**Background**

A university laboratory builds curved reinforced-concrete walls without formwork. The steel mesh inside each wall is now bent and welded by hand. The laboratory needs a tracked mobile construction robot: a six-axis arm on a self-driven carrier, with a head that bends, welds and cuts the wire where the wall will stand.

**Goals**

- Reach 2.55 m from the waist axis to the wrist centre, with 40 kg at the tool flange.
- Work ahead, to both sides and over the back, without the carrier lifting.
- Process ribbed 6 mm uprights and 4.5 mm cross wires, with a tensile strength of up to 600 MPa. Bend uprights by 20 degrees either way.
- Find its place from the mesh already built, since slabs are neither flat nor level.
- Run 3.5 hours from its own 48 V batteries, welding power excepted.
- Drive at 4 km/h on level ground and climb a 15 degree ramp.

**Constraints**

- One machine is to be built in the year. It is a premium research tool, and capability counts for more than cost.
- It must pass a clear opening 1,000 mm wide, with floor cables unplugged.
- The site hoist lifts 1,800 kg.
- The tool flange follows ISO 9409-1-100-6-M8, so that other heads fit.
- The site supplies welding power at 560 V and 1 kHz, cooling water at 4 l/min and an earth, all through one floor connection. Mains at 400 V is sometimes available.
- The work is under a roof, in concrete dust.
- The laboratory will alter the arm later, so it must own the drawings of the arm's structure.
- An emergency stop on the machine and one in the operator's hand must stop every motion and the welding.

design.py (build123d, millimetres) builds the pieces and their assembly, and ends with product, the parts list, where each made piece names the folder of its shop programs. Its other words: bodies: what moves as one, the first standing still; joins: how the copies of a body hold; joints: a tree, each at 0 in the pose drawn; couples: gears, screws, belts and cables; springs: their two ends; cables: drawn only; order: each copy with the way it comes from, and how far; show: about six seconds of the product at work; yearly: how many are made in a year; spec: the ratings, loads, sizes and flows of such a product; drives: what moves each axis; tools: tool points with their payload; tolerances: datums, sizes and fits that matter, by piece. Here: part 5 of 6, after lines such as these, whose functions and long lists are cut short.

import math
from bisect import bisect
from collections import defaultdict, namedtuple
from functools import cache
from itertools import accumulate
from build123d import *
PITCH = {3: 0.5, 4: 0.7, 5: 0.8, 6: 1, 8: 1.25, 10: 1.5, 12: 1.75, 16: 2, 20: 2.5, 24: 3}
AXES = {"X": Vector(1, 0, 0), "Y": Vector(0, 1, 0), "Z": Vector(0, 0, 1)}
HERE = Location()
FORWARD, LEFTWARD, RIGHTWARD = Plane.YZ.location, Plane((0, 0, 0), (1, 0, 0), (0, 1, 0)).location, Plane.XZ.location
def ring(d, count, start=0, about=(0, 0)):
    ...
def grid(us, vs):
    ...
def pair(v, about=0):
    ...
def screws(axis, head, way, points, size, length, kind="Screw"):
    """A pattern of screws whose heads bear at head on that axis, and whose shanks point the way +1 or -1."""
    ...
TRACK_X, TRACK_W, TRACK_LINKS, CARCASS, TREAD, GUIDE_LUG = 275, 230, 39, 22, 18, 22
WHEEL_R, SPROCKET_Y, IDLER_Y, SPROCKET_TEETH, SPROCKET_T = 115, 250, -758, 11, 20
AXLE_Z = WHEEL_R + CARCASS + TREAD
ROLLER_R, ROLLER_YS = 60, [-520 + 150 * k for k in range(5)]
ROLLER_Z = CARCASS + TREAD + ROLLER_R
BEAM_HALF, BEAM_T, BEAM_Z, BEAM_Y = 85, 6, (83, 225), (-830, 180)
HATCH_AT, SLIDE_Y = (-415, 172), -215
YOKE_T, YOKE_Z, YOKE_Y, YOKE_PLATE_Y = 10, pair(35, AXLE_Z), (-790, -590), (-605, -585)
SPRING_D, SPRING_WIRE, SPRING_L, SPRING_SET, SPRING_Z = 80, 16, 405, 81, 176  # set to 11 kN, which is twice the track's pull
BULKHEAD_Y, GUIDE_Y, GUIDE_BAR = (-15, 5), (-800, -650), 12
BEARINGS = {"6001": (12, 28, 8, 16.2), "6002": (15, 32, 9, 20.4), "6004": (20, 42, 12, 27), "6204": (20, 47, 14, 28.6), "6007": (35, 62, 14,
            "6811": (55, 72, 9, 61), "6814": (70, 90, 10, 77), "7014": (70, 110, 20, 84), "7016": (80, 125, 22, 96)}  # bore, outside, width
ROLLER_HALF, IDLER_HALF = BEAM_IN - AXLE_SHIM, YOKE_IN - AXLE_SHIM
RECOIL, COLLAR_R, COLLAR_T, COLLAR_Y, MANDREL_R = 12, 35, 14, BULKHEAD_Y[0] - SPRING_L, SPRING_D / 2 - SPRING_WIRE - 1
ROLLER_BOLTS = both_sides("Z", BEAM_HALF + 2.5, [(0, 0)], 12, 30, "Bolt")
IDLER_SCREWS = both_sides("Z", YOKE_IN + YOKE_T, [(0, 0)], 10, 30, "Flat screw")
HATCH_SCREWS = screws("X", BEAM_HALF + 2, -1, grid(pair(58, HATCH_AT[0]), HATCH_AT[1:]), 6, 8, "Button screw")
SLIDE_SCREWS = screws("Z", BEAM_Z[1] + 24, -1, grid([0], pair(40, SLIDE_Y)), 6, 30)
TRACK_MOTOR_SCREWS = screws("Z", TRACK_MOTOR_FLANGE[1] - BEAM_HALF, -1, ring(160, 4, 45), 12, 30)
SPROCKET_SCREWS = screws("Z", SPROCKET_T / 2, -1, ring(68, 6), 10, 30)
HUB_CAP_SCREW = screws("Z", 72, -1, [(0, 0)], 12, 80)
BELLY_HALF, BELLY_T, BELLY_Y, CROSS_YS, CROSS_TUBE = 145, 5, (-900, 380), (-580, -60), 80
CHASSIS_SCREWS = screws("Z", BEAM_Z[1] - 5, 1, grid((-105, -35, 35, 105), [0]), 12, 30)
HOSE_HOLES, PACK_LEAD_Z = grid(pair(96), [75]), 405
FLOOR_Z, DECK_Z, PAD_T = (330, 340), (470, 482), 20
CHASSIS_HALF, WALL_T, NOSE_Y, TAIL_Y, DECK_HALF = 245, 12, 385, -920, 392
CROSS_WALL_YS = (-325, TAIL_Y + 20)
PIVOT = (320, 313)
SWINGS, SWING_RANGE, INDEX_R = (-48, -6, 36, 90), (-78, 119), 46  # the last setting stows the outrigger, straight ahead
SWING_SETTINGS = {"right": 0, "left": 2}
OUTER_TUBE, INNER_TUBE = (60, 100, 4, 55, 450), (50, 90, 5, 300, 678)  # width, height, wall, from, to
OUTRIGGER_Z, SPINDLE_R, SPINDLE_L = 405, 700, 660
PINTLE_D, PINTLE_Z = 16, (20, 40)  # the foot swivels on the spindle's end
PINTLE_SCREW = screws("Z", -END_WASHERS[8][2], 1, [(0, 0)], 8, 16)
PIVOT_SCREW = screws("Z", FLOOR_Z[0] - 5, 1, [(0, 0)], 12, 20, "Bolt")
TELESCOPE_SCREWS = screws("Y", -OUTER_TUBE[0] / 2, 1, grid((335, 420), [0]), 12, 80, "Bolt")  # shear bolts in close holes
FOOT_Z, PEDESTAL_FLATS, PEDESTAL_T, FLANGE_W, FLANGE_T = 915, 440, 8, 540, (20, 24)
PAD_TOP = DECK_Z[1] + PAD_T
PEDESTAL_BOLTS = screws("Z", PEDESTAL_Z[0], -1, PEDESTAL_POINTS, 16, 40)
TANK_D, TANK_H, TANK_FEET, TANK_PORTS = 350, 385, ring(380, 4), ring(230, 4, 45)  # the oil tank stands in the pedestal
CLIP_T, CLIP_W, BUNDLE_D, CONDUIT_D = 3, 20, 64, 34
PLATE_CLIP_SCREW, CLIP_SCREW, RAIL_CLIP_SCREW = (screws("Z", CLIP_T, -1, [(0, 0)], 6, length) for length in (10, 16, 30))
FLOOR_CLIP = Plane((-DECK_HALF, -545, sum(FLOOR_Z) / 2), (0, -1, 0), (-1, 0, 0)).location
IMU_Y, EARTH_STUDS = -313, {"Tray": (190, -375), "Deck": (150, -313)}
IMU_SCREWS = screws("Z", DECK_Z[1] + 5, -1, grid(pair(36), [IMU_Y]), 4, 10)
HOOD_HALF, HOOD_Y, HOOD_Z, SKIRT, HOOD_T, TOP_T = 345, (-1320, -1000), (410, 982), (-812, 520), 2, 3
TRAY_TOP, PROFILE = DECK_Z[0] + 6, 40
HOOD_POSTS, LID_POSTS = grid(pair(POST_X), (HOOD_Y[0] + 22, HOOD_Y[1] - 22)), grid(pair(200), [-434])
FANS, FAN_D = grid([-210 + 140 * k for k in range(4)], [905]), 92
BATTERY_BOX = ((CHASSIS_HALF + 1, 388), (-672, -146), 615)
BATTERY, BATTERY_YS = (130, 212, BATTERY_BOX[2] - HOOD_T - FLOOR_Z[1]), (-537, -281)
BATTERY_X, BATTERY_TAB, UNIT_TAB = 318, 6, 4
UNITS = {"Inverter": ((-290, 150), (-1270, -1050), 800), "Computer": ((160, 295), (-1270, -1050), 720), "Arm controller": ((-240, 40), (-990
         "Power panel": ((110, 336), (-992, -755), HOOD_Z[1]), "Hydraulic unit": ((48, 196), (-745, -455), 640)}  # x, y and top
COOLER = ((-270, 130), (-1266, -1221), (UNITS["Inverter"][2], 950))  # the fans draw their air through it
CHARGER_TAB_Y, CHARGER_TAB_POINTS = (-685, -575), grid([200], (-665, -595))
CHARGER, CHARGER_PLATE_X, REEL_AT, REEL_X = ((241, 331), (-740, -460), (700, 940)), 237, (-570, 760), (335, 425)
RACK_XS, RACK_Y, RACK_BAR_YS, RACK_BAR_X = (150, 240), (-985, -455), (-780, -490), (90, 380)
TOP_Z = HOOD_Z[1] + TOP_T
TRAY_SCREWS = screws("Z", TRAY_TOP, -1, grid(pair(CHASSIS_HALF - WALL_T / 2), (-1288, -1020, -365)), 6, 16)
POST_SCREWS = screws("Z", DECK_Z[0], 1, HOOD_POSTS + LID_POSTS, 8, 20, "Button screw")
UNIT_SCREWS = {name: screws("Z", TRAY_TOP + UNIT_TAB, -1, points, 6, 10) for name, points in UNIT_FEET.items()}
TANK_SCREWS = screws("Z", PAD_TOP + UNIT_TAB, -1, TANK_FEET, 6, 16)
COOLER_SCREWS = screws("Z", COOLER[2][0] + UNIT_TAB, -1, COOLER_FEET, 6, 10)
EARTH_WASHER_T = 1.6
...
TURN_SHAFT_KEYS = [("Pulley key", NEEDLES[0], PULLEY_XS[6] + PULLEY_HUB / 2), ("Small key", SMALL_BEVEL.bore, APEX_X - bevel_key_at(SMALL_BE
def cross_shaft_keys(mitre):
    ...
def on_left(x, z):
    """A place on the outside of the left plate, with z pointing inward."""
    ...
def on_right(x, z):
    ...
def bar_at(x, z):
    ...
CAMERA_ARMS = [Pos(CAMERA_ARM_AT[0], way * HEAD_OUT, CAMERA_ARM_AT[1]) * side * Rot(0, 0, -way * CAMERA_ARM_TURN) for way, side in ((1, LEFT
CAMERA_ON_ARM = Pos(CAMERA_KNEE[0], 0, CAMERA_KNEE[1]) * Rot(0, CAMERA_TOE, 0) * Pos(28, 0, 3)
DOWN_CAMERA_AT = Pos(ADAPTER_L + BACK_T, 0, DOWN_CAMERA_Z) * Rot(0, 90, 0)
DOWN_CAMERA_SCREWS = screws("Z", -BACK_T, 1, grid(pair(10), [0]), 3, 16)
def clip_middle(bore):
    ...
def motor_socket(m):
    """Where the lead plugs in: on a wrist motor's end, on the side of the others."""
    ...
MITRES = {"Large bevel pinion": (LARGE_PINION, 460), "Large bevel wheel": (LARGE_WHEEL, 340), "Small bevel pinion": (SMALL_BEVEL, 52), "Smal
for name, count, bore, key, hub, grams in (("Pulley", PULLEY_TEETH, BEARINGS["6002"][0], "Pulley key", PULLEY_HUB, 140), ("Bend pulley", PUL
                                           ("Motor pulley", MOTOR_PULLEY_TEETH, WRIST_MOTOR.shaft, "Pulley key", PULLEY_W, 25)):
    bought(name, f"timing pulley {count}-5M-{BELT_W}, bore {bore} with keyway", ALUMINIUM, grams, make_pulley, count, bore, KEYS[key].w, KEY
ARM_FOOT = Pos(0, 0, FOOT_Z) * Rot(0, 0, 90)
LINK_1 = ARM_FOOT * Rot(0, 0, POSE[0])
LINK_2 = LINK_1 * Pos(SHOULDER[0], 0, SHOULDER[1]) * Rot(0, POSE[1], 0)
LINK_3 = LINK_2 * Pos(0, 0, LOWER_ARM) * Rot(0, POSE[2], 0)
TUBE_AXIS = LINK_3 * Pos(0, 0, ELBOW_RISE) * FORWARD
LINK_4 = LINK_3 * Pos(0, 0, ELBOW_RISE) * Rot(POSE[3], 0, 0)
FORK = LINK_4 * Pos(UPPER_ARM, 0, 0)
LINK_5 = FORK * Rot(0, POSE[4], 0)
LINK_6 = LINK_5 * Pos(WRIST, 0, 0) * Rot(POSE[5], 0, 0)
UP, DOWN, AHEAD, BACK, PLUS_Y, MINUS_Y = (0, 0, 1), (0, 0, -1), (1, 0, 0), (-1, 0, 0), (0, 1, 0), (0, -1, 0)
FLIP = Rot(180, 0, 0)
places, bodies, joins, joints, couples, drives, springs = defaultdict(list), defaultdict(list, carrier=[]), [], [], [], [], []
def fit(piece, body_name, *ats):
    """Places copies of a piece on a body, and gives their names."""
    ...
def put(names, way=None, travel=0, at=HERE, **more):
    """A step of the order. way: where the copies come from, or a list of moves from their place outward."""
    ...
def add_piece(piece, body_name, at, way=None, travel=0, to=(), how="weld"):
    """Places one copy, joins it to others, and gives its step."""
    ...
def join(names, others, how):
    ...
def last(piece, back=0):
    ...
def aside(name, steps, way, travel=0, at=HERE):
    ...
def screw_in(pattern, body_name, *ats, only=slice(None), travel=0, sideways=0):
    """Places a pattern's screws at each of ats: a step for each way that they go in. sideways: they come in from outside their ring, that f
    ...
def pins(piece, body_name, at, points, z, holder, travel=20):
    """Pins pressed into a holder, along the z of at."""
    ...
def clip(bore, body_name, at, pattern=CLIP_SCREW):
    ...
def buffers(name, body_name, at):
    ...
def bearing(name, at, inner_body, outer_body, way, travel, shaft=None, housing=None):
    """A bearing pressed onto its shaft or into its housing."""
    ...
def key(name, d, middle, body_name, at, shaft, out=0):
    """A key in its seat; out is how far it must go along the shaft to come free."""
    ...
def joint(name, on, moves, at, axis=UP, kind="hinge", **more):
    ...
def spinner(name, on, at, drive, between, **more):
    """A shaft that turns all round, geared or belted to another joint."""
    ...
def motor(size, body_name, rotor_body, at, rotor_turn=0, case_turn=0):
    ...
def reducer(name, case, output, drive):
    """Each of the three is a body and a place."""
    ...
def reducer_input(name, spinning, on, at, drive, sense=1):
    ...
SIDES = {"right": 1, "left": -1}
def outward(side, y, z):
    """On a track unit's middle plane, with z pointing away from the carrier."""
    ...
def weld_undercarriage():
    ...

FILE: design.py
def weld_chassis():
    steps, crossings = add_piece("Belly", "carrier", HERE), [Pos(0, y, 0) for y in CROSS_YS]
    for at in crossings:
        steps += add_piece("Screw strip", "carrier", at, UP, 110, ["Belly-1"])
    for y, way in ((BELLY_Y[0] - BELLY_T, MINUS_Y), (BELLY_Y[1], PLUS_Y)):
        steps += add_piece("Belly end", "carrier", Pos(0, y, 0), way, 20, ["Belly-1"])
    steps += add_piece("Chassis floor", "carrier", HERE, UP, 20, ["Belly-1"])
    for x in pair(CHASSIS_HALF - WALL_T / 2):
        steps += add_piece("Side wall", "carrier", Pos(x, 0, 0), UP, 20, ["Chassis floor-1"])
    walls = ["Side wall-1", "Side wall-2"]
    for y in CROSS_WALL_YS:
        steps += add_piece("Cross wall", "carrier", Pos(0, y, 0), UP, 140, walls)
    steps += add_piece("Front wall", "carrier", HERE, PLUS_Y, 20, walls)
    steps += add_piece("Deck", "carrier", HERE, UP, 20, walls)
    steps += add_piece("Pedestal pad", "carrier", HERE, UP, 20, ["Deck-1"])
    return aside("chassis", steps, UP, 150) + screw_in(CHASSIS_SCREWS, "carrier", *crossings, travel=120)


def fit_batteries():
    steps, middle = [], sum(BATTERY_BOX[1]) / 2
    for side, way in SIDES.items():
        ats = [battery_at(way * BATTERY_X, y) for y in BATTERY_YS]
        steps += put(fit("Battery", "carrier", *ats), (way, 0, 0), 160) + screw_in(BATTERY_SCREWS, "carrier", *ats)
        steps += add_piece("Battery cover", "carrier", Pos(0, middle, 0) * Rot(0, 0, 90 - 90 * way), AHEAD, 160) + screw_in(BATTERY_LID_SCREWS, "carrier", *ats)
    return steps


def fit_outrigger(side):
    way, arm, spindle, pin = SIDES[side], f"{side} outrigger", f"{side} spindle", f"{side} index pin"
    swing, pivot = SWINGS[SWING_SETTINGS[side]], Pos(way * PIVOT[0], PIVOT[1], 0)
    at = pivot * Pos(0, 0, OUTRIGGER_Z) * Rot(0, 0, 90 + way * (swing - 90))
    nut = at * INNER_TUBE_AT * Pos(SPINDLE_R, 0, 0)
    foot = nut * Pos(0, 0, -OUTRIGGER_Z)  # both spindles are wound down until their feet bear
    steps = add_piece("Outrigger hub", arm, at) + add_piece("Outer tube", arm, at, AHEAD, 20, [last("Outrigger hub")])
    inner = add_piece("Inner tube", arm, at * INNER_TUBE_AT) + add_piece("Spindle nut", arm, nut, AHEAD, 20, [last("Inner tube")])
    steps += aside(f"{side} inner tube", inner, AHEAD, 170, at) + add_piece("Tube packing", arm, at, AHEAD, 145) + screw_in(TELESCOPE_SCREWS, arm, at)
    steps += put(fit("Nut M12", arm, *[at * s * Pos(0, 0, -OUTER_TUBE[0]) * FLIP for s in TELESCOPE_SCREWS.spots]), PLUS_Y, 25, at)
    end = foot * Pos(0, 0, PINTLE_Z[0])
    steps += add_piece("Spindle", spindle, end, UP, 450) + add_piece("Spindle foot", f"{side} foot", foot, DOWN, 30)
    steps += add_piece("End washer M8", spindle, end * FLIP, UP, 25) + screw_in(PINTLE_SCREW, spindle, end, travel=40)
    steps = aside(arm, steps, (way, 0, 0), 200)
    steps += add_piece("Pivot pin", "carrier", pivot, UP, 170) + add_piece("Pin cap", "carrier", pivot * Pos(0, 0, FLOOR_Z[0] - 5), DOWN, 10) + screw_in(PIVOT_SCREW, "carrier", pivot)
    index = Pos(*index_holes(way)[SWING_SETTINGS[side]], DECK_Z[1])
    joint(pin, "carrier", pin, index, kind="slide", range=[0, 45], comes_out=True)
    joint(f"{side} swing", "carrier", arm, at, (0, 0, way), range=[SWING_RANGE[0] - swing, SWING_RANGE[1] - swing], after={pin: 45}, holds_by=[f"Index pin-{len(places['Index pin']) + 1}", last("Outrigger hub")])
    joint(spindle, arm, spindle, nut, kind="screw", pitch=PITCH[24], range=[0, 360 * (OUTRIGGER_Z - 50 - 40) / PITCH[24]])
    joint(f"{side} foot", spindle, f"{side} foot", foot * Pos(0, 0, sum(PINTLE_Z) / 2))
    return steps + add_piece("Index pin", pin, index, UP, 45)


def wheel_on_axle(wheel, axle, half, at, name, on="carrier"):
    steps = add_piece(axle, on, at) + add_piece(wheel, name, at, UP, 2 * half + 20)
    for seat_at in (at, at * FLIP):
        steps += bearing("6204", seat_at * Pos(0, 0, half - 14), on, name, UP, 25, last(axle), last(wheel)) + add_piece("Shim 20", on, seat_at * Pos(0, 0, half), UP, 10)
    joint(name, on, name, Pos(at.position), AHEAD)
    return steps


def fit_tensioner(side, unit):
    """Yoke, adjuster, screw and spring slide into the beam as one; the nut behind the bulkhead then draws the spring down to its fitted length."""
    idler, fork, screw = outward(side, IDLER_Y, AXLE_Z), f"{side} yoke", unit * Pos(0, COLLAR_Y, SPRING_Z) * RIGHTWARD
    steps = add_piece("Yoke", fork, unit)
    for at in (unit, unit * Pos(0, 0, 2 * AXLE_Z) * Rot(0, 180, 0)):
        steps += add_piece("Yoke leg", fork, at, AHEAD, 10, [last("Yoke")])
    steps += put(fit("Track adjuster", fork, screw * Rot(0, 0, 90 - 90 * SIDES[side])) + fit("Adjuster ram", fork, screw), DOWN, 50, screw)
    steps += add_piece("Nut M16", fork, unit * Pos(0, YOKE_PLATE_Y[0], SPRING_Z) * RIGHTWARD, UP, 190)
    steps += add_piece("Tension screw", fork, screw, DOWN, 20) + add_piece("Track spring", "carrier", screw * Pos(0, 0, -SPRING_L), DOWN, 530)
    steps += aside(f"{side} idler", wheel_on_axle("Idler", "Idler axle", IDLER_HALF, idler, f"{side} idler", fork), MINUS_Y, 160) + screw_in(IDLER_SCREWS, fork, idler)
    joint(f"{side} recoil", "carrier", fork, Pos(idler.position), PLUS_Y, "slide", range=[0, RECOIL])
    springs.append({"copy": last("Track spring"), "from": [fork, xyz(screw.position)], "to": ["carrier", xyz((screw * Pos(0, 0, -SPRING_L)).position)]})
    return aside(f"{side} tensioner", steps, MINUS_Y, 950) + add_piece("Nut M16", fork, unit * Pos(0, BULKHEAD_Y[1], SPRING_Z) * LEFTWARD, [(0, 0, 120), (0, -80, 0)])


def fit_track(side):
    way, sprocket = SIDES[side], f"{side} track"
    unit, drive = Pos(way * TRACK_X, 0, 0), outward(side, SPROCKET_Y, AXLE_Z) * Rot(0, 0, 90 - 90 * way)
    steps = fit_tensioner(side, unit)
    for k, y in enumerate(ROLLER_YS):
        at = outward(side, y, ROLLER_Z)
        steps += aside(f"{side} roller {k + 1}", wheel_on_axle("Roller", "Roller axle", ROLLER_HALF, at, f"{side} roller {k + 1}"), DOWN, 100)
        for end in (at, at * FLIP):
            steps += add_piece("Washer M12", "carrier", end * Pos(0, 0, BEAM_HALF), UP, 5)
        steps += screw_in(ROLLER_BOLTS, "carrier", at)
    for face in (unit, unit * Pos(0, 2 * HATCH_AT[0], 0) * Rot(0, 0, 180)):
        steps += add_piece("Hatch", "carrier", face, [(10, 0, 0), (0, 0, -220)]) + put(screw_in(HATCH_SCREWS, "carrier", face)[0]["put"], [(20, 0, 0), (0, 0, -220)], at=face)
    steps += add_piece("Track slide", "carrier", unit, (way, 0, 0), 150) + screw_in(SLIDE_SCREWS, "carrier", unit)
    steps += put(fit("Track motor", "carrier", drive) + fit("Track motor shaft", sprocket, drive), UP, 350, drive) + screw_in(TRACK_MOTOR_SCREWS, "carrier", drive)
    steps += add_piece("Sprocket", sprocket, drive, [(0, 0, 21), (way * 260, 0, 0)]) + screw_in(SPROCKET_SCREWS, sprocket, drive)
    steps += add_piece("Hub cap", sprocket, drive, UP, 30) + screw_in(HUB_CAP_SCREW, sprocket, drive)
    joint(sprocket, "carrier", sprocket, Pos(drive.position), AHEAD)
    couples.append({"follows": f"{side} idler", "drive": sprocket, "between": [last("Idler"), last("Sprocket")], "belt": f"Track-{len(places['Track']) + 1}"})
    drives.append({"joint": sprocket, "by": [last("Track motor"), last("Track motor shaft")], "rated": 600, "peak": 680, "speed": 690, "brake": True})
    return steps + put(fit("Track", "carrier", unit), in_place="wound")


def fit_equipment():
    frame = add_piece("Tray", "carrier", HERE)
    frame += put(fit("Post", "carrier", *[Pos(x, y, TRAY_TOP) for x, y in HOOD_POSTS + LID_POSTS]), UP, 20) + screw_in(POST_SCREWS, "carrier", HERE)
    for name, (xs, ys, top) in UNITS.items():
        names = fit(name, "carrier", HERE)
        if name == "Power panel":
            names += fit("Stop button", "carrier", Pos(xs[1], -850, 800) * FORWARD) + fit("Mains plug", "carrier", Pos(290, ys[1], 658) * LEFTWARD)
        frame += put(names, UP, 520) + screw_in(UNIT_SCREWS[name], "carrier", HERE)
    frame += add_piece("Oil cooler", "carrier", HERE, UP, 200) + screw_in(COOLER_SCREWS, "carrier", HERE)
    charger = add_piece("Charger bracket", "carrier", HERE) + add_piece("Charger", "carrier", HERE, AHEAD, 20) + screw_in(CHARGER_SCREWS, "carrier", HERE)
    charger += add_piece("Cable reel", "carrier", HERE, AHEAD, 20) + screw_in(REEL_SCREW, "carrier", HERE)
    frame += aside("charger", charger, UP, 520) + screw_in(CHARGER_FOOT_SCREWS, "carrier", HERE)
    steps = aside("equipment", frame, UP, 200) + screw_in(TRAY_SCREWS, "carrier", HERE)
    for pattern in EARTH_SCREWS.values():
        steps += add_piece("Washer M6", "carrier", pattern.spots[0] * Pos(0, 0, -EARTH_WASHER_T), UP, 5) + screw_in(pattern, "carrier", HERE)
    fans = [Pos(x, 0, z) for x, z in FANS]
    hood = add_piece("Hood", "carrier", HERE) + put(fit("Fan", "carrier", *fans), PLUS_Y, 30) + put(fit("Fan filter", "carrier", *fans), MINUS_Y, 10) + screw_in(FAN_SCREWS, "carrier", *fans)
    steps += aside("hood", hood, MINUS_Y, 520) + screw_in(HOOD_SCREWS, "carrier", HERE) + screw_in(HOOD_REAR_SCREWS, "carrier", HERE)
    steps += add_piece("Hood top", "carrier", HERE, UP, 20) + screw_in(HOOD_TOP_SCREWS, "carrier", HERE)
    lid = add_piece("Lid", "carrier", HERE) + put(fit("Rack rail", "carrier", *[Pos(x, 0, TOP_Z + PROFILE / 2) for x in RACK_XS]), UP, 20) + screw_in(RACK_SCREWS, "carrier", HERE)
    lid += put(fit("Rack bar", "carrier", *[Pos(0, y, TOP_Z + 1.5 * PROFILE) for y in RACK_BAR_YS]), UP, 20) + screw_in(RACK_BAR_SCREWS, "carrier", HERE)
    steps += aside("lid", lid, UP, 30)
    for pattern in (LID_SCREWS, CHARGER_TAB_SCREWS, *LID_REAR_SCREWS.values()):
        steps += screw_in(pattern, "carrier", HERE)
    steps += put(fit("Nut M6", "carrier", *[Pos(x, y, HOOD_Z[1] - 4) * FLIP for x, y in CHARGER_TAB_POINTS]), [(0, 0, -12), (-40, 0, 0), (0, 280, 0)])
    return steps + clip(BUNDLE_D, "carrier", FLOOR_CLIP)


def fit_pedestal():
    halves = ["Pedestal half-1", "Pedestal half-2"]
    steps = add_piece("Pedestal base", "carrier", HERE)
    for turn in (0, 180):
        steps += add_piece("Pedestal half", "carrier", Rot(0, 0, turn), AHEAD, 30, ["Pedestal base-1"] + halves[:turn // 180])
    steps += add_piece("Pedestal top", "carrier", HERE, UP, 20, halves)
    deck = add_piece("Inertial unit", "carrier", HERE, UP, 20) + screw_in(IMU_SCREWS, "carrier", HERE) + add_piece("Oil tank", "carrier", HERE, UP, 20) + screw_in(TANK_SCREWS, "carrier", HERE)
    height = FOOT_Z - PAD_TOP
    return deck + aside("pedestal", steps, UP, height) + screw_in(PEDESTAL_BOLTS, "carrier", HERE, travel=height + 30) + pins("Foot dowel", "carrier", ARM_FOOT, FOOT_DOWELS, FOOT_DOWEL_Z[0], "Pedestal top-1")


def fit_foot():
    r, back = WAIST_REDUCER, FOOT_BOX[0]
    steps = add_piece("Arm foot", "carrier", ARM_FOOT)
    steps += put(reducer("Waist", ("carrier", ARM_FOOT), ("turning frame", LINK_1), ("centre gear", LINK_1)), DOWN, 230, ARM_FOOT) + screw_in(r.case_screws, "carrier", ARM_FOOT)
    steps += add_piece("Stop dog", "stop dog", ARM_FOOT, UP, 20) + put(fit("Dog bush", "carrier", *[ARM_FOOT * Pos(*p) for p in DOG_POINTS]), UP, 20) + screw_in(DOG_SCREWS, "carrier", ARM_FOOT)
    joint("stop dog", "carrier", "stop dog", ARM_FOOT * Pos(DOG_X, 0, sum(DOG_Z) / 2), PLUS_Y, "slide", range=list(pair(DOG_TRAVEL)))
    steps += add_piece("Centre gear", "centre gear", LINK_1, UP, 30, ["Waist reducer input-1"], "press")
    panel = add_piece("Connector panel", "carrier", ARM_FOOT)
    for piece, (y, z) in (("Brake board", BRAKE_BOARD_AT), ("Measuring board", MEASURING_BOARD_AT)):
        at = ARM_FOOT * Plane((back - 3 + STANDOFF + 1.6, y, z), MINUS_Y, BACK).location
        posts = fit("Standoff", "carrier", *[at * Pos(u, v, STANDOFF + 1.6) * FLIP for u, v in BRAKE_BOARD_HOLES])
        join(posts, ["Connector panel-1"], "press")
        panel += put(posts, UP, 15, at) + add_piece(piece, "carrier", at, DOWN, 20) + screw_in(screws("Z", 0, 1, BRAKE_BOARD_HOLES, 3, 8), "carrier", at)
    plugs = [ARM_FOOT * Pos(back - 3, y, z) for y, z in PANEL_PLUGS]
    panel += put(fit("Panel plug", "carrier", *plugs), BACK, 30, ARM_FOOT) + screw_in(PLUG_SCREWS, "carrier", *plugs)
    return steps + aside("panel", panel, BACK, PANEL_LIP + 10, ARM_FOOT) + screw_in(PANEL_SCREWS, "carrier", ARM_FOOT)


def fit_turning_frame():
    on = "turning frame"
    frame = add_piece("Turning frame", on, LINK_1) + add_piece("Stop pin", on, LINK_1 * Pos(STOP_PIN_X, 0, 0), DOWN, 30)
    frame += add_piece("Harness seal", on, LINK_1 * Pos(0, 0, HARNESS_TUBE[3] - 16), UP, 25, ["Turning frame-1"], "press")
    steps = aside("frame", frame, UP, 60) + screw_in(WAIST_REDUCER.output_screws, on, LINK_1)
    tube = add_piece("Harness tube", on, LINK_1) + add_piece("Harness flange", on, LINK_1, DOWN, 10, ["Harness tube-1"])
    joint("waist", "carrier", on, LINK_1 * Pos(0, 0, FOOT_TOP), range=axis_range(1))
    reducer_input("Waist", "centre gear", on, LINK_1 * Pos(0, 0, FOOT_TOP), "waist")
    return steps + aside("harness tube", tube, DOWN, 290) + screw_in(HARNESS_SCREWS, on, LINK_1)


def fit_shoulder():
    on, turn, at = "turning frame", in_mesh(CENTRE_GEAR, WAIST_PINION, 180), LINK_1 * WAIST_MOTOR_AT
    drive = put(motor("Large motor", on, "waist rotor", at, -turn)) + add_piece("Waist pinion", "waist rotor", LINK_1 * Pos(WAIST_MOTOR_X, 0, 0) * Rot(0, 0, turn), DOWN, 60, ["Large motor rotor-1"], "glue")
    steps = aside("waist motor", drive, UP, 420) + screw_in(motor_screws(LARGE_MOTOR), on, at) + clip(BUNDLE_D, on, LINK_1 * FRAME_CLIP)
    spinner("waist rotor", on, at * FLIP, "centre gear", ["Waist pinion-1", "Centre gear-1"], ratio=-CENTRE_GEAR.teeth / WAIST_PINION.teeth)
    gear, at = LINK_1 * SHOULDER_AT, LINK_1 * SHOULDER_MOTOR_AT
    steps += put(reducer("Shoulder", (on, gear), ("lower arm", LINK_2 * RIGHTWARD), ("shoulder rotor", gear)), UP, 130, gear) + screw_in(SHOULDER_REDUCER.case_screws, on, gear) + buffers("Shoulder", on, gear)
    steps += put(motor("Large motor", on, "shoulder rotor", at, 0, 180), DOWN, 90, at) + screw_in(motor_screws(LARGE_MOTOR), on, at)
    join(["Shoulder reducer input-1"], ["Large motor rotor-2"], "glue")  # keyed, and held by retaining compound in place of a draw bolt, here and at the elbow
    joint("shoulder", on, "lower arm", gear, DOWN, range=axis_range(2))
    reducer_input("Shoulder", "shoulder rotor", on, at, "shoulder", -1)
    steps += add_piece("Valve bracket", on, LINK_1, PLUS_Y, 20) + screw_in(VALVE_BRACKET_SCREWS, on, LINK_1)
    return steps + add_piece("Valve block", on, LINK_1, UP, 20) + screw_in(VALVE_SCREWS, on, LINK_1)


def close_hub(hub, cover):
    at = LINK_2 * Pos(0, 0, hub.z) * RIGHTWARD
    return screw_in(hub.reducer.output_screws, "lower arm", at) + add_piece(cover, "lower arm", at * Pos(0, 0, hub.face), UP, 15) + screw_in(hub_cover_screws(hub), "lower arm", at * Pos(0, 0, hub.face))


def fit_lower_arm():
    steps = add_piece("Lower arm", "lower arm", LINK_2, MINUS_Y, 30) + close_hub(HUBS[0], "Shoulder cover")
    steps += add_piece("Clamp plate", "lower arm", LINK_2, MINUS_Y, 20) + screw_in(CLAMP_PLATE_SCREWS, "lower arm", LINK_2)
    steps += clip(BUNDLE_D, "lower arm", LINK_2 * PLATE_CLIP, PLATE_CLIP_SCREW)
    for bore, at in zip((BUNDLE_D, CONDUIT_D), ARM_CLIPS):
        steps += clip(bore, "lower arm", LINK_2 * at)
    at = LINK_2 * ARM_CLAMP_AT
    return steps + add_piece("Hose clamp", "lower arm", at, UP, 20) + screw_in(CLAMP_SCREW, "lower arm", at)


def axis_range(k):
    # The bare arm's range; the controller's limits with the head on stand with the electrics
    return [end - POSE[k - 1] for end in RANGES[k - 1]]


ROLLED = LINK_4 * FORWARD


def along(x, at=TUBE_AXIS):
    return at * Pos(0, 0, x)


def mitre_on(piece, body_name, apex, shaft):
    """A mitre gear slid over its key against the shims that set its mesh. apex: with z pointing from the gear to its apex."""
    mitre = MITRES[piece][0]
    return add_piece(f"Shim {mitre.bore}", body_name, along(-mitre.back - SHIM_T, apex), UP, 45), add_piece(piece, body_name, apex, UP, 45, [shaft], "glue")


def build_tube():
    """The nose with the tube and the two wrist shafts in it."""
    on, turned_over = "arm housing", ROLLED * Rot(0, 0, 180)
    steps = add_piece("Gear nose", on, LINK_3)
    steps += bearing("7014", along(TUBE_BEARING_XS[0]), "tube", on, DOWN, 110, housing="Gear nose-1") + bearing("7016", along(TUBE_BEARING_XS[1]), "tube", on, UP, 45, housing="Gear nose-1")
    steps += add_piece("Tube seal", on, along(NOSE_X - 13), UP, 20, ["Gear nose-1"], "press")
    tube = add_piece("Tube journal", "tube", ROLLED) + add_piece("Arm tube", "tube", ROLLED, UP, 20, ["Tube journal-1"]) + add_piece("Tube flange", "tube", ROLLED, UP, 20, ["Arm tube-1"])
    join(["Bearing 7014 inner-1", "Bearing 7016 inner-1"], ["Tube journal-1"], "press")
    steps += aside("tube", tube, UP, 200, ROLLED) + add_piece("Lock nut", "tube", along(TUBE_BEARING_XS[0]) * FLIP, UP, 90)
    steps += key("Roll key", ROLL_BORE, sum(ROLL_WHEEL_X) / 2, "tube", ROLLED, "Tube journal-1", -80) + add_piece("Roll wheel", "tube", ROLLED, DOWN, 80, ["Tube journal-1"], "press")

    name, shaft, (rear, front) = "shaft 5", "Bend shaft-1", BEND_SHAFT_X
    bend = add_piece("Bend shaft", name, ROLLED)
    for x, way in ((rear + NEEDLE_SEAT - NEEDLES[2], DOWN), (front - NEEDLE_SEAT, UP), (front - NEEDLES[2], UP)):
        bend += add_piece("Needle bearing", name, along(x), way, NEEDLE_SEAT + 5, [shaft], "press")
    bend += bearing("6007", along(SHAFT_BEARING_XS[1]), name, "tube", UP, 50, shaft, "Tube flange-1")
    shims, gear = mitre_on("Large bevel pinion", name, along(APEX_X, ROLLED), shaft)
    steps += aside("bend shaft", bend + shims + key(*BEND_SHAFT_KEYS[1], name, ROLLED, shaft) + gear, UP, 920, ROLLED)
    steps += bearing("6807", along(SHAFT_BEARING_XS[0]), name, "tube", DOWN, 90, shaft, "Tube journal-1")
    steps += key(*BEND_SHAFT_KEYS[0], name, ROLLED, shaft, -60) + add_piece("Bend pulley", name, along(PULLEY_XS[5], ROLLED), DOWN, 50, [shaft], "glue")

    name, shaft = "shaft 6", "Turn shaft-1"
    shims, gear = mitre_on("Small bevel pinion", name, along(APEX_X, turned_over), shaft)
    steps += aside("turn shaft", add_piece("Turn shaft", name, turned_over) + shims + key(*TURN_SHAFT_KEYS[1], name, turned_over, shaft) + gear, UP, 1000, ROLLED)
    steps += key(*TURN_SHAFT_KEYS[0], name, turned_over, shaft, -30) + add_piece("Pulley", name, along(PULLEY_XS[6], turned_over), DOWN, 40, [shaft], "glue")
    return steps + add_piece("Shim 12", name, along(MOTOR_PLATE_X[1]), DOWN, 15)


def build_housing():
    on, gear, at = "arm housing", LINK_3 * RIGHTWARD, LINK_3 * ELBOW_MOTOR_AT
    steps = []
    for k, x in PULLEY_XS.items():
        steps += put(fit("Motor belt", on, along(x) * Rot(0, 0, WRIST_ANGLES[k])), in_place="wound")
    sleeves = fit("Dowel sleeve", on, *[LINK_3 * Pos(0, y, z) * FORWARD for y, z in SLEEVE_POINTS])
    plate = add_piece("Motor plate", on, LINK_3) + bearing("6001", along(MOTOR_PLATE_X[1] - BEARINGS["6001"][2]), "shaft 6", on, UP, 20, "Turn shaft-1", "Motor plate-1")
    steps += put(sleeves, BACK, 20, LINK_3) + aside("motor plate", plate, BACK, 40, LINK_3)
    for k, m in WRIST_MOTOR_SIZES.items():
        size, rotor, face = "Roll motor" if m is ROLL_MOTOR else "Wrist motor", f"rotor {k}", LINK_3 * Pos(MOTOR_PLATE_X[0], *WRIST_MOTORS[k]) * FORWARD
        turn = in_mesh(ROLL_WHEEL, WRIST_PINION, WRIST_ANGLES[k], POSE[3]) * (m is ROLL_MOTOR)
        drive, shaft = put(motor(size, on, rotor, face, turn)), along(-MOTOR_PLATE_X[0], face) * Rot(0, 0, turn)
        if m is ROLL_MOTOR:
            drive += add_piece("Wrist pinion", rotor, shaft, UP, 40, [last(f"{size} rotor")], "glue")
            spinner(rotor, on, face, "roll", ["Wrist pinion-1", "Roll wheel-1"], ratio=-ROLL_WHEEL.teeth / WRIST_PINION.teeth)
        else:
            drive += add_piece("Motor pulley", rotor, along(PULLEY_XS[k], shaft), UP, 50, [last(f"{size} rotor")], "glue")
            spinner(rotor, on, face, f"shaft {k}", [last("Motor pulley"), "Bend pulley-1" if k == 5 else "Pulley-1"], belt=f"Motor belt-{k - 4}")
        steps += aside(f"motor {k}", drive, DOWN, 110, face) + put(fit("Washer M5", on, *[along(-m.washer, face * s) for s in motor_screws(m).spots]), DOWN, 200, face) + screw_in(motor_screws(m), on, face)
    steps += screw_in(MESH_SCREW, on, LINK_3, travel=45)
    steps += add_piece("Arm housing", on, LINK_3, BACK, 220) + screw_in(NOSE_SCREWS, on, LINK_3)
    steps += put(reducer("Elbow", (on, gear), ("lower arm", LINK_2 * Pos(0, 0, LOWER_ARM) * RIGHTWARD), ("elbow rotor", gear)), UP, 130, gear)
    steps += screw_in(ELBOW_REDUCER.case_screws, on, gear, only=slice(len(ELBOW_STOP_POINTS), None))
    steps += add_piece("Elbow stop", on, gear, UP, 20) + screw_in(ELBOW_STOP_SCREWS, on, gear) + buffers("Elbow", on, gear)
    steps += put(motor("Elbow motor", on, "elbow rotor", at, 0, 180), DOWN, 130, at) + screw_in(motor_screws(ELBOW_MOTOR), on, at)
    join(["Elbow reducer input-1"], ["Elbow motor rotor-1"], "glue")
    cover = add_piece("Motor cover", on, LINK_3)
    for name, way in (("Upper filter", -1), ("Lower filter", 1)):
        cover += add_piece(name, on, LINK_3, [(0, 0, 8 * way), (0, -200, 0)], 0, ["Motor cover-1"], "glue")
    steps += aside("motor cover", cover, PLUS_Y, 220, LINK_3) + screw_in(MOTOR_COVER_SCREWS, on, LINK_3)
    cover = add_piece("Rear cover", on, LINK_3) + add_piece("Rear filter", on, LINK_3, AHEAD, 110, ["Rear cover-1"], "glue")
    steps += aside("rear cover", cover, BACK, 80, LINK_3) + screw_in(REAR_COVER_SCREWS, on, LINK_3)
    joint("elbow", "lower arm", on, along(60, gear), DOWN, range=axis_range(3))
    reducer_input("Elbow", "elbow rotor", on, at, "elbow")
    joint("roll", on, "tube", along(290), range=axis_range(4))
    return steps

def bevel_cartridge(sleeve, sleeve_body, size, name, at, toward, outside=()):
    """A cross shaft with its mitre gear and two bearings in a sleeve. toward: the side on which its pinion lies, where it has a gap; outside: the steps of what sits round the sleeve."""
    wheel = f"{size} bevel wheel"
    mitre = MITRES[wheel][0]
    spun = at * Rot(0, 0, toward + 180 / mitre.gear.teeth)
    steps, holder = add_piece(f"{size} cross shaft", name, spun), f"{sleeve}-{len(places[sleeve]) + 1}"
    shaft, (gear_key, pulley_key) = last(f"{size} cross shaft"), cross_shaft_keys(mitre)
    steps += bearing("6002", along(CARTRIDGE_Y[0], at), name, sleeve_body, UP, 60, shaft, holder) + add_piece(sleeve, sleeve_body, at, UP, 60) + list(outside)
    steps += bearing("6002", along(CUP_RIB[1], at), name, sleeve_body, UP, 30, shaft, holder) + add_piece("Shim 15", name, along(CARTRIDGE_Y[1], at), UP, 20)
    shims, gear = mitre_on(wheel, name, spun * FLIP, shaft)
    return aside(name, steps + key(*pulley_key, name, spun, shaft) + shims + key(*gear_key, name, spun, shaft) + gear, UP, 100, at)


def cheek_pulley(name, shaft):
    """It slides over its key, and an end screw clamps it and the bearing behind it."""
    piece, number = shaft.rsplit("-", 1)
    at = places[piece][int(number) - 1]
    return add_piece("Pulley", name, along(CHEEK_PULLEY_Y, at), UP, 25) + add_piece("End washer M6", name, along(CHEEK_PULLEY_Y + PULLEY_HUB, at), UP, 10) + screw_in(PULLEY_SCREW, name, at)


def close_cheek(side, k, inner, inner_shaft, cross_shaft):
    """The belt from a cross shaft to the shaft on the bend's axis, its tension roller, and the cover."""
    steps, roller, name = cheek_pulley(inner, inner_shaft) + cheek_pulley(f"cross {k}", cross_shaft), side * Pos(*TENSION_AT), f"belt roller {k}"
    bush = add_piece("Tension bush", "tube", roller)
    for z in (TENSION_HEXAGON[1][1], TENSION_HEXAGON[1][1] + BEARINGS["6001"][2]):
        bush += bearing("6001", along(z, roller), "tube", name, UP, 20, last("Tension bush"))
    joint(name, "tube", name, along(CHEEK_PULLEY_Y + PULLEY_W / 2, roller))
    steps += put(fit("Cheek belt", "tube", along(CHEEK_PULLEY_Y, side)), in_place="wound") + aside(name, bush, UP, 35, side) + screw_in(TENSION_BUSH_SCREW, "tube", roller)
    spinner(f"cross {k}", "tube", along(sum(CARTRIDGE_Y) / 2, side * Pos(CROSS_X, 0, 0)), inner, [last("Pulley"), last("Pulley", 1)], belt=last("Cheek belt"))
    return steps + add_piece("Wrist cover", "tube", side, UP, 20) + screw_in(WRIST_COVER_SCREWS, "tube", side)


def build_wrist():
    left, right, tilted, nose, flange = FORK * LEFTWARD, FORK * RIGHTWARD, LINK_5 * RIGHTWARD, LINK_5 * FORWARD, LINK_6 * Pos(-WRIST, 0, 0) * FORWARD
    steps = add_piece("Wrist fork", "tube", FORK, AHEAD, 130) + screw_in(FORK_SCREWS, "tube", ROLLED, sideways=400)
    for k, side, size in ((5, left, "Large"), (6, right, "Small")):
        at = side * Pos(CROSS_X, 0, 0)
        steps += bevel_cartridge("Bevel carrier", "tube", size, f"cross {k}", at, 180) + screw_in(CARRIER_SCREWS, "tube", at)
        spinner(f"shaft {k}", "tube", along(SHAFT_BEARING_XS[1]), f"cross {k}", [f"{size} bevel pinion-1", f"{size} bevel wheel-1"], ratio=1)
    steps += add_piece("Tilt housing", "tilt", LINK_5, AHEAD, 200)
    steps += put(reducer("Bend", ("tube", right), ("tilt", tilted), ("input 5", left)), UP, 90, left) + screw_in(BEND_REDUCER.case_screws, "tube", right) + screw_in(BEND_REDUCER.output_screws, "tilt", tilted, travel=90)
    floating = bearing("6814", along(CHEEK_FLOOR - BEARINGS["6814"][2], right), "tilt", "tube", DOWN, 75, "Trunnion-1")
    steps += bevel_cartridge("Trunnion", "tilt", "Small", "bevel 6", tilted, 0, floating) + screw_in(TRUNNION_SCREWS, "tilt", tilted, travel=70)
    spun = nose * Rot(0, 0, 180)
    drive = put(reducer("Turn", ("tilt", nose), ("head", flange), ("input 6", spun)))
    shims, gear = mitre_on("Small bevel pinion", "input 6", spun * FLIP, "Turn reducer input-1")
    shims += key(*cross_shaft_keys(SMALL_BEVEL)[0], "input 6", spun, "Turn reducer input-1")
    steps += aside("turn reducer", drive + shims + gear, UP, 110, nose) + screw_in(TURN_REDUCER.case_screws, "tilt", nose, travel=30)
    joint("bend", "tube", "tilt", left, range=axis_range(5))
    joint("turn", "tilt", "head", along(FLANGE_BACK, flange), range=axis_range(6))
    reducer_input("Bend", "input 5", "tube", along(FORK_GAP, left), "bend", -1)
    reducer_input("Turn", "input 6", "tilt", along(TILT_NOSE[1], nose), "turn", -1)
    # Each shaft turns on the link that carries its mitres. The belts pass the roll and the bend, so motor 5 also follows the roll, and motor 6 both ("with" in the drives)
    spinner("bevel 6", "tilt", along(sum(CARTRIDGE_Y) / 2, tilted), "input 6", ["Small bevel wheel-2", "Small bevel pinion-2"], ratio=-1)
    steps += close_cheek(left, 5, "input 5", "Bend reducer input-1", "Large cross shaft-1") + close_cheek(right, 6, "bevel 6", "Small cross shaft-2", "Small cross shaft-1")
    return steps + add_piece("Tool flange", "head", flange, UP, 20) + screw_in(TURN_REDUCER.output_screws, "head", flange, travel=35)


RAIL_CLIPS = {bore: [LINK_3 * Pos(x, RAIL_YS[1], RAIL_TOP) * Rot(0, 0, turn) for x in RAIL_CLIP_XS[bore]] for bore, turn in ((BUNDLE_D, -90), (CONDUIT_D, 90))}
BOX_ON_ARM, RAIL_CLAMPS = LINK_3 * BOX_ON_RAILS, [LINK_3 * Pos(x, BRACKET_FACES[0], RAIL_Z) * RIGHTWARD * Rot(0, 0, -90) for x in RAIL_CLAMP_XS]


def dress_upper_arm():
    on, box = "arm housing", BOX_ON_ARM
    rails = add_piece("Box bracket", on, LINK_3) + put(fit("Rail", on, *[LINK_3 * Pos(0, y, RAIL_Z) for y in RAIL_YS]), UP, 20, LINK_3) + screw_in(BOX_BRACKET_SCREWS, on, LINK_3)
    rails += add_piece("Transformer shelf", on, LINK_3, DOWN, 20) + screw_in(SHELF_SCREWS, on, LINK_3)
    rails += add_piece("Transformer", on, LINK_3, UP, 50) + screw_in(TRANSFORMER_SCREWS, on, LINK_3)
    rails += put(fit("Hose clamp", on, *RAIL_CLAMPS), MINUS_Y, 20, LINK_3) + screw_in(RAIL_CLAMP_SCREW, on, *RAIL_CLAMPS)
    rails += [step for bore, ats in RAIL_CLIPS.items() for at in ats for step in clip(bore, on, at, RAIL_CLIP_SCREW)]
    steps = []
    for k, (bracket, way) in enumerate((("Right bracket", MINUS_Y), ("Left bracket", PLUS_Y))):
        steps += add_piece(bracket, on, LINK_3, way, 10) + screw_in(BRACKET_SCREWS[k], on, LINK_3)
    steps += aside("rails", rails, UP, 200, LINK_3) + screw_in(BRACKET_RAIL_SCREWS[0], on, LINK_3) + screw_in(BRACKET_RAIL_SCREWS[1], on, LINK_3)
    board, drivers = box * Pos(*TOOL_BOARD_AT, STANDOFF), [box * Pos(*at) for at in DRIVER_ATS]
    inside = add_piece("Elbow box", on, box)
    posts = fit("Standoff", on, *[board * Pos(x, y, -STANDOFF) for x, y in TOOL_BOARD_HOLES])
    join(posts, ["Elbow box-1"], "press")
    inside += put(posts, DOWN, 15, box) + add_piece("Tool board", on, board, UP, 160) + screw_in(screws("Z", 1.6, -1, TOOL_BOARD_HOLES, 3, 8), on, board)
    inside += put(fit("Stepper driver", on, *drivers), UP, 160, box) + screw_in(DRIVER_SCREWS, on, *drivers)
    inside += put(fit("Box post", on, *[box * Pos(*p) for p in BOX_POSTS]), UP, 160, box) + screw_in(BOX_POST_SCREWS, on, box)
    x, y = BOX[0] / 2 - BOX_T, BOX[1] / 2 - BOX_T
    filters = fit("Corner filter", on, *[box * Pos(*p, BOX_T) * Rot(0, 0, 90 * k) for k, p in enumerate(((x, y), (-x, y), (-x, -y), (x, -y)))])
    join(filters, ["Elbow box-1"], "glue")
    inside += put(filters, UP, 160, box)
    for at in BOX_GROMMETS:
        inside += add_piece("Grommet", on, box * at, UP, 10, ["Elbow box-1"], "snap")
    steps += aside("elbow box", inside, UP, 30, box) + screw_in(BOX_SCREWS, on, box, travel=170)
    return steps + add_piece("Box lid", on, box, UP, 30) + screw_in(BOX_LID_SCREWS, on, box)


def dress_side_plate(way):
    """A side plate with its stepper, its electrode and its camera."""
    side, name, (stepper_at, hub, axis) = on_left if way > 0 else on_right, "left" if way > 0 else "right", (BEND_AT, "Bend head", "wire bend") if way > 0 else (FEED_AT, "Feed roll", "wire feed")
    at, weld, arm, rod = LINK_6 * side(*stepper_at), LINK_6 * side(WELD_X, WIRE_Z), LINK_6 * CAMERA_ARMS[way < 0], f"{name} electrode"
    steps = add_piece(f"{name.title()} plate", "head", LINK_6)
    steps += put(fit("Stepper", "head", at) + fit("Stepper shaft", axis, at), DOWN, 50, at) + screw_in(STEPPER_SCREWS, "head", at)
    steps += add_piece(hub, axis, at, UP, 40) + screw_in(SET_SCREW, axis, at)
    if way > 0:
        steps += pins("Bend pin", axis, at, BEND_PINS, PIN_Z, "Bend head-1")
        housing = add_piece("Bend housing", "head", at) + bearing("6811", along(BEND_BEARING_Z, at), axis, "head", UP, 15, housing="Bend housing-1")
        steps += aside("bend housing", housing, UP, 75, at) + screw_in(BEND_HOUSING_SCREWS, "head", at)
        former = add_piece("Former", "head", at) + pins("Former pin", "head", at, FORMER_PINS, FORMER_Z[0], "Former-1")
        steps += aside("former", former, UP, 65, at) + screw_in(FORMER_SCREWS, "head", at)
    joint(axis, "head", axis, at, **({"range": [-30, 30]} if way > 0 else {}))
    drives.append({"joint": axis, "by": [last("Stepper"), last("Stepper shaft")], "rated": 30, "peak": 32, "speed": 180})
    steps += put(fit("Weld cylinder", "head", weld) + fit("Weld rod", rod, weld), DOWN, 30, weld) + screw_in(WELD_CYLINDER_SCREWS, "head", weld)
    lug = weld * Rot(0, 0, 90 - way * 90)
    lugs = add_piece("Weld lug", rod, lug) + add_piece("Water tube", rod, lug * Pos(0, *WATER_AT) * FORWARD, UP, 60, [last("Weld lug")], "solder")
    lugs += add_piece("Cable lug", rod, lug, DOWN, 10) + screw_in(CABLE_LUG_SCREW, rod, lug)
    steps += add_piece("Insulator", rod, lug, UP, 20) + aside(f"{name} lugs", lugs, UP, 40, weld) + screw_in(WELD_LUG_SCREWS, rod, lug) + add_piece("Electrode", rod, weld, UP, 22)
    joint(rod, "head", rod, weld, kind="slide", range=[0, WELD_STROKE])
    drives.append({"joint": rod, "by": [last("Weld cylinder"), last("Weld rod")], "rated": 2000, "peak": 3000, "speed": 100})
    camera = add_piece("Camera arm", "head", arm) + add_piece("Camera", "head", arm * CAMERA_ON_ARM, UP, 10) + screw_in(CAMERA_SCREWS, "head", arm * CAMERA_ON_ARM)
    steps += aside(f"{name} camera", camera, UP, 15, arm) + screw_in(CAMERA_ARM_SCREWS, "head", arm)
    half = slice(0, 2) if way > 0 else slice(2, 4)
    steps += add_piece("Blinder", "head", LINK_6 * Pos(0, 0 if way > 0 else -2 * HEAD_OUT - 2, 0), (0, way, 0), 10) + screw_in(BLINDER_SCREWS, "head", LINK_6, only=half)
    return aside(f"{name} plate", steps, (0, way, 0), 100, LINK_6)


def build_head():
    on, cutter, wire, axis = "head", LINK_6 * CUTTER, LINK_6 * Pos(0, 0, WIRE_Z) * FORWARD, LINK_6 * FORWARD
    steps = add_piece("Back plate", on, LINK_6)
    for piece, pattern in (("Manifold", MANIFOLD_SCREWS), ("Junction box", JUNCTION_SCREWS)):
        steps += add_piece(piece, on, LINK_6, AHEAD, 20) + screw_in(pattern, on, LINK_6)
    steps += add_piece("Camera", on, LINK_6 * DOWN_CAMERA_AT, UP, 20) + screw_in(DOWN_CAMERA_SCREWS, on, LINK_6 * DOWN_CAMERA_AT)
    steps += add_piece("Inlet tube", on, wire, DOWN, 140, ["Back plate-1"], "glue") + dress_side_plate(1)
    guides, spacers = [LINK_6 * bar_at(x, WIRE_Z) for x in GUIDE_XS], [LINK_6 * bar_at(*at) for at in SPACERS]
    steps += add_piece("Guide bar", on, guides[0], BACK, 40, ["Inlet tube-1"], "glue")
    outlet = add_piece("Outlet tube", on, wire)
    for at, way in zip(guides[1:], (BACK, AHEAD)):
        outlet += add_piece("Guide bar", on, at, way, 50, ["Outlet tube-1"], "glue")
    steps += aside("outlet", outlet, MINUS_Y, 140, LINK_6) + put(fit("Spacer", on, *spacers), MINUS_Y, 140, LINK_6)
    pinch = LINK_6 * bar_at(*PINCH_AT)
    steps += add_piece("Pinch axle", on, pinch, UP, 140) + bearing("6004", pinch * Pos(0, 0, -6), on, "pinch roll", UP, 80, "Pinch axle-1")
    steps += add_piece("Pinch tyre", "pinch roll", pinch * Pos(0, 0, -6), UP, 80, [last("Bearing 6004 outer")], "press")
    joint("pinch roll", on, "pinch roll", pinch)
    knife = add_piece("Cutter mount", on, cutter) + put(fit("Cutter cylinder", on, cutter) + fit("Cutter rod", "cutter", cutter), DOWN, 80, cutter) + screw_in(CUTTER_SCREWS, on, cutter)
    knife += add_piece("Blade", "cutter", cutter, AHEAD, 15) + screw_in(BLADE_SCREWS, "cutter", cutter)
    joint("cut", on, "cutter", cutter * Pos(0, 0, -150), kind="slide", range=[0, CUT_STROKE])
    drives.append({"joint": "cut", "by": ["Cutter cylinder-1", "Cutter rod-1"], "rated": 18000, "peak": 18800, "speed": 60})
    knife += add_piece("Anvil", on, cutter, BACK, 15) + add_piece("Blade guide", on, cutter, AHEAD, 15) + screw_in(BLADE_GUIDE_SCREWS, on, cutter)
    steps += aside("cutter", knife, MINUS_Y, 140, LINK_6) + dress_side_plate(-1)
    steps += screw_in(BACK_SCREWS, on, LINK_6) + screw_in(BAR_SCREWS, on, *guides, *spacers, LINK_6 * bar_at(*PINCH_SCREW_AT)) + screw_in(CUTTER_MOUNT_SCREWS, on, cutter) + screw_in(ANVIL_SCREWS, on, cutter)
    mount = pins("Dowel", on, axis, [FLANGE_DOWEL], -10, "Tool flange-1") + add_piece("Adapter", on, axis, UP, 20) + pins("Dowel", on, axis, ADAPTER_DOWELS, ADAPTER_L - 10, "Adapter-1")
    return mount + aside("head", steps, AHEAD, 30, LINK_6) + screw_in(ADAPTER_SCREWS, on, axis)


SITE_PLUG_AT, LAPTOP_SUPPLY_AT = Pos(-905, -1900, 0), Pos(-68, -1245, 0) * Rot(0, 0, 5)


def lay_out_desk():
    top = ["Hood top-1"]
    steps = add_piece("Laptop", "carrier", Pos(-116, HOOD_Y[0] + 22, TOP_Z), UP, 30, top, "rests") + add_piece("Mouse pad", "carrier", Pos(195, HOOD_Y[0] + 160, TOP_Z), UP, 20, top, "rests")
    steps += add_piece("Mouse", "carrier", Pos(205, -1175, TOP_Z + 1.5) * Rot(0, 0, 75), UP, 20, ["Mouse pad-1"], "rests")
    steps += add_piece("Site plug", "carrier", SITE_PLUG_AT, UP, 20) + add_piece("Laptop supply", "carrier", LAPTOP_SUPPLY_AT, [(0, 0, 5), (0, -250, 0)])
    return steps + add_piece("Pendant", "carrier", Pos(-85, -715, TOP_Z) * Rot(0, 0, 15), UP, 20, ["Lid-1"], "rests")


order = weld_undercarriage() + fit_track("right") + fit_track("left") + weld_chassis() + fit_batteries() + fit_outrigger("right") + fit_outrigger("left") + fit_pedestal() + fit_equipment()
# The frame overhangs the last of the foot's bolts; the waist is turned by hand for a straight driver to reach it
order += aside("foot", fit_foot() + fit_turning_frame(), UP, 100) + screw_in(FOOT_BOLTS, "carrier", ARM_FOOT, only=slice(3)) + screw_in(FOOT_BOLTS, "carrier", ARM_FOOT, only=slice(3, 4), sideways=70)
order += fit_shoulder() + fit_lower_arm() + aside("upper arm", build_tube() + build_housing() + build_wrist(), PLUS_Y, 40, LINK_3) + close_hub(HUBS[1], "Elbow cover")
order += dress_upper_arm() + build_head() + lay_out_desk()

# Rated: the motor's standstill torque through its gearing, at 85% on the cycloidal stages; the reducers of the waist and the wrist bear less than that. Top speed is reached at a third of it.
for axis_name, size, copy, rated, peak, speed, more in (("waist", "Large", 1, 2000, 4900, 175, {}), ("shoulder", "Large", 2, 4400, 7800, 175, {}), ("elbow", "Elbow", 1, 1740, 2700, 175, {}),
                                                        ("roll", "Roll", 1, 180, 360, 250, {}), ("bend", "Wrist", 1, 230, 400, 250, {"with": "roll"}), ("turn", "Wrist", 2, 80, 150, 360, {"with": "bend"})):
    drives.append({"joint": axis_name, "by": [f"{size} motor stator-{copy}", f"{size} motor rotor-{copy}"], "rated": rated, "peak": peak, "speed": speed, "brake": True, **more})


# ---------------------------------------------------------------- cables and hoses
FRAMES = {"carrier": HERE, "turning frame": LINK_1, "lower arm": LINK_2, "arm housing": LINK_3, "head": LINK_6}
RUBBER, SLEEVE, ORANGE, BLUE, RED, EARTH = "black rubber", "#17181a plastic", "#d4561e plastic", "#2f7fb5 plastic", "#a3202a plastic", "#9bb52f plastic"
cables = []


def on(body_name, *points, at=None):
    """Stations of a cable on a body, in its link's coordinates or in those of at."""
    return [(body_name, ((at or FRAMES[body_name]) * Pos(*p)).position) for p in points]


def headings(stations):
    points = [p for name, p in stations]
    chords = [b - a for a, b in zip(points, points[1:])]
    return [(a.normalized() * b.length + b.normalized() * a.length).normalized() for a, b in zip(chords[:1] + chords, chords + chords[-1:])]


def strand(stations, u, v):
    """The way of one cable in a bundle, u and v beside its middle."""
    side, out = AXES["X"], []
    for (name, p), way in zip(stations, headings(stations)):
        side = (side - way * side.dot(way)).normalized()
        out.append((name, p + side * u + way.cross(side) * v))
    return out


def lay(d, finish, *runs):
    stations = [station for run in runs for station in run]
    cables.append({"d": d, "finish": finish, "through": [[name, xyz(p), xyz(way)] for (name, p), way in zip(stations, headings(stations))]})


def in_clip(bore, body_name, at, way=1):
    x, z = clip_middle(bore)
    return on(body_name, (x, -way * CLIP_W, z), (x, way * CLIP_W, z), at=at)


def socket(m, body_name, at):
    x, z = motor_socket(m)
    return on(body_name, (x, 0, z + (25 if x else -10)), (x, 0, z), at=at)


def wire_carrier():
    """Inside the carrier."""
    panel, inverter, controller, pump = (UNITS[name][1] for name in ("Power panel", "Inverter", "Arm controller", "Hydraulic unit"))
    for k, (way, y) in enumerate(grid((1, -1), BATTERY_YS)):
        lane, face = 20 + 22 * k, way * (BATTERY_X - BATTERY[0] / 2)
        for finish, dz in ((RED, 8), (RUBBER, -8)):
            z = PACK_LEAD_Z + dz
            lay(12, finish, on("carrier", (face, y, z), (way * 215, y, z), (way * 125 if y > -400 else way * 120, y - 25, z), (lane if way > 0 else -lane + 40, y - 130, z), (lane + 50, -720, z),
                               (150 + 20 * k, -835 + 1.5 * dz, TRAY_TOP - 25), (150 + 20 * k, -838 + 1.5 * dz, TRAY_TOP)))
    for d, finish, x, z in ((20, RED, 132, 560), (20, RUBBER, 132, 600), (14, ORANGE, 132, 660), (8, RUBBER, 220, 600), (6, BLUE, 250, 600)):
        lay(d, finish, on("carrier", (x, panel[0], z), (x, inverter[1], z)))
    for d, z in ((8, 700), (14, 650)):
        lay(d, RUBBER, on("carrier", (UNITS["Power panel"][0][0], -900, z), (UNITS["Arm controller"][0][1], -900, z)))
    for d, finish, x, z in ((14, RED, 150, 540), (14, RUBBER, 175, 540), (8, RUBBER, 150, 600)):
        lay(d, finish, on("carrier", (x, panel[1], z), (x, pump[0], z)))
    lay(12, RED, on("carrier", (290, panel[1], 800), (290, CHARGER[1][0], 800)))
    for x, z in FANS:
        lay(4, RUBBER, on("carrier", (200 + x / 10, panel[0], 960), (200 + x / 10, panel[0] - 20, 960), (120 + x / 2, -1120, 964), (x + 40, -1210, 966), (x + 40, -1256, 965), (x + 40, -1280, 948), (x + 40, HOOD_Y[0] + HOOD_T + 25, 945)))
    lay(5, RUBBER, on("carrier", (0, IMU_Y - 21, DECK_Z[1] + 14), (0, IMU_Y - 40, DECK_Z[1] + 15), (0, controller[1] + 20, 530), (0, controller[1], 530)))
    (tx, ty), (dx, dy) = EARTH_STUDS.values()
    lay(5, EARTH, on("carrier", (226, panel[1], 510), (226, -600, 510), (228, -430, 505), (218, -392, 487), (tx + 6, ty - 1, TRAY_TOP + 3)))
    lay(5, EARTH, on("carrier", (tx - 4, ty + 5, TRAY_TOP + 3), (170, -345, 496), (dx + 4, dy - 5, DECK_Z[1] + 3)))
    lay(10, RUBBER, on("carrier", (290, panel[1] + 185, 658), (290, -552, 659), (290, -522, 673), (290, -508, CHARGER[2][0])))
    lay(7, RUBBER, on("carrier", (375, -666, 790), (380, -715, 830), (405, -775, 858), (402, -815, 860), (378, -830, 860), (UNITS["Power panel"][0][1] + 18, -830, 860)))
    for way, (d, u) in grid((1, -1), ((16, -12), (5, 0), (16, 12))):  # a track motor's two hoses, and its sensor's lead
        x, y = way * HOSE_HOLES[1][0] + u, HOSE_HOLES[1][1]
        lay(d, RUBBER, on("carrier", (122 + way * 20, -600 + u, TRAY_TOP), (122 + way * 20, -598 + u, 455), (100 + way * 20 + u, -500, 385), (40 + way * 45 + u, -325, 382), (way * 62 + u, -120, 365), (way * 80 + u, y - 60, 300), (x, y, BEAM_Z[1]),
                          (x, y + 70, 199), (x, SPROCKET_Y - 60, 201), (x, SPROCKET_Y - 42.5, 201)))
    for d, start, lane, (x, y) in ((32, (100, -565), 10, TANK_PORTS[3]), (20, (145, -565), -35, TANK_PORTS[2])):  # suction and return
        lay(d, RUBBER, on("carrier", (*start, TRAY_TOP), (start[0] - 4, start[1] + 8, 452), (lane + 45, -470, 430), (lane, -325, 420), (x / 2, -200, 415), (x, y - 15, 460), (x, y, PAD_TOP)))
    x, y = TANK_PORTS[2]
    lay(5, RUBBER, on("carrier", (85, -600, TRAY_TOP), (80, -597, 456), (30, -545, 446), (-28, -450, 438), (-62, -325, 428), (x / 2 - 30, -200, 425), (x - 28, y - 15, 462), (x - 28, y, PAD_TOP)))  # the tank's level switch
    for x, z in ((60, 830), (90, 920)):  # to the cooler and back
        lay(20, RUBBER, on("carrier", (x, pump[0], 590), (x, pump[0] - 20, 592), (x, -825, 680), (x, -860, z - 70), (x, -960, z), (x, COOLER[1][1], z)))


def wire_arm():
    """The arm's own harness, from the controller's plugs to each motor."""
    # Where the leads run together they lie in one braided sleeve, which is left out, as is the foam packed round it in the rear cover's hole
    for k, (y, z) in enumerate(PANEL_PLUGS):
        plug, face = ARM_FOOT * Pos(FOOT_BOX[0] - 87, y, z), UNITS["Arm controller"][1][1]
        lay(16, "#3a3d42 plastic", on("carrier", (0, 0, 0), (-12, 0, 0), at=plug),
            on("carrier", *([(105, -560, 1050), (185, -555, 1100)], [(-25, -570, 1045), (110, -590, 1080)])[k], (240 + 12 * k, -480, 1112 - 22 * k), (285, -320, 1045 - 25 * k), (305, -220 - 25 * k, 900), (230, -290 - 25 * k, 770), (60 - 60 * k, -330, 720 - 30 * k),
               (-30 - 60 * k, face + 30, 720 - 30 * k), (-30 - 60 * k, face, 720 - 30 * k)))
    waist = lambda y, u, v: on("carrier", (FOOT_BOX[0] + 17, y + v, 100), (FOOT_BOX[0] + 40, y + v, 100), (-260, y / 2 + v, 60), (-150, v, 22), (u - 50, v, 10), (u - 14, v, 25), (u, v, 62), (u, v, 110), (u, v, 200), at=ARM_FOOT)
    lay(14, ORANGE, waist(70, -8, 15), on("turning frame", (-8, 13, 275), (-26, 2, 380)), socket(LARGE_MOTOR, "turning frame", LINK_1 * WAIST_MOTOR_AT))
    lay(14, ORANGE, waist(70, 13, 8), on("turning frame", (11, 11, 245), (9, 15, 285), (-5, 70, 370), (25, 135, 460), (75, 210, 492)), socket(LARGE_MOTOR, "turning frame", LINK_1 * SHOULDER_MOTOR_AT * Rot(0, 0, 180)))
    trunk = on("turning frame", (-4, -11, 275), (-22, -50, 400), (-22, -60, 560)) + on("lower arm", (-30, -64, 190), (0, -122, INNER_WINDOWS[0]), (-36, -165, 370))
    lanes = [Vector(-74, -160), Vector(0, -200), Vector(74, -160)]  # the slack that shoulder and elbow draw on, folded twice
    hairpin = lambda a, b, z, up: [(*xyz((a + b) / 2 + (a - b) * (u / 2))[:2], z + up * v * (a - b).length / 2) for u, v in ring(2, 8)[:5]]
    fold = [(lanes[0].X, lanes[0].Y, 480), *hairpin(*lanes[:2], 680, 1), *hairpin(*lanes[1:], 460, -1), (lanes[2].X - 2, lanes[2].Y, 680)]
    trunk += on("lower arm", *fold, (32, -165, 790), (0, -122, INNER_WINDOWS[2]), (-40, -40, 905))
    trunk += on("arm housing", (-130, 30, -120), (HARNESS_WAY[0] - 5, HARNESS_WAY[1], 0), (*HARNESS_WAY, 85))
    for k, (u, v) in zip((*WRIST_MOTORS, 3), ring(15, 4, 45)):
        if k in WRIST_MOTORS:
            y, z = WRIST_MOTORS[k]
            tail = on("arm housing", (-135 + u, (y + HARNESS_WAY[1]) / 2, max(z - 45, 105))) + socket(WRIST_MOTOR, "arm housing", LINK_3 * Pos(MOTOR_PLATE_X[0], y, z) * FORWARD)
        else:
            tail = on("arm housing", (-106, 55, 122), (*ELBOW_LEAD_WAY, 85), (*ELBOW_LEAD_WAY, 45), (-72, 90, 3)) + socket(ELBOW_MOTOR, "arm housing", LINK_3 * ELBOW_MOTOR_AT * Rot(0, 0, 180))
        lay(9 if k in WRIST_MOTORS else 12, ORANGE, waist(-70, u - 4, v - 12), strand(trunk, u, v), tail)
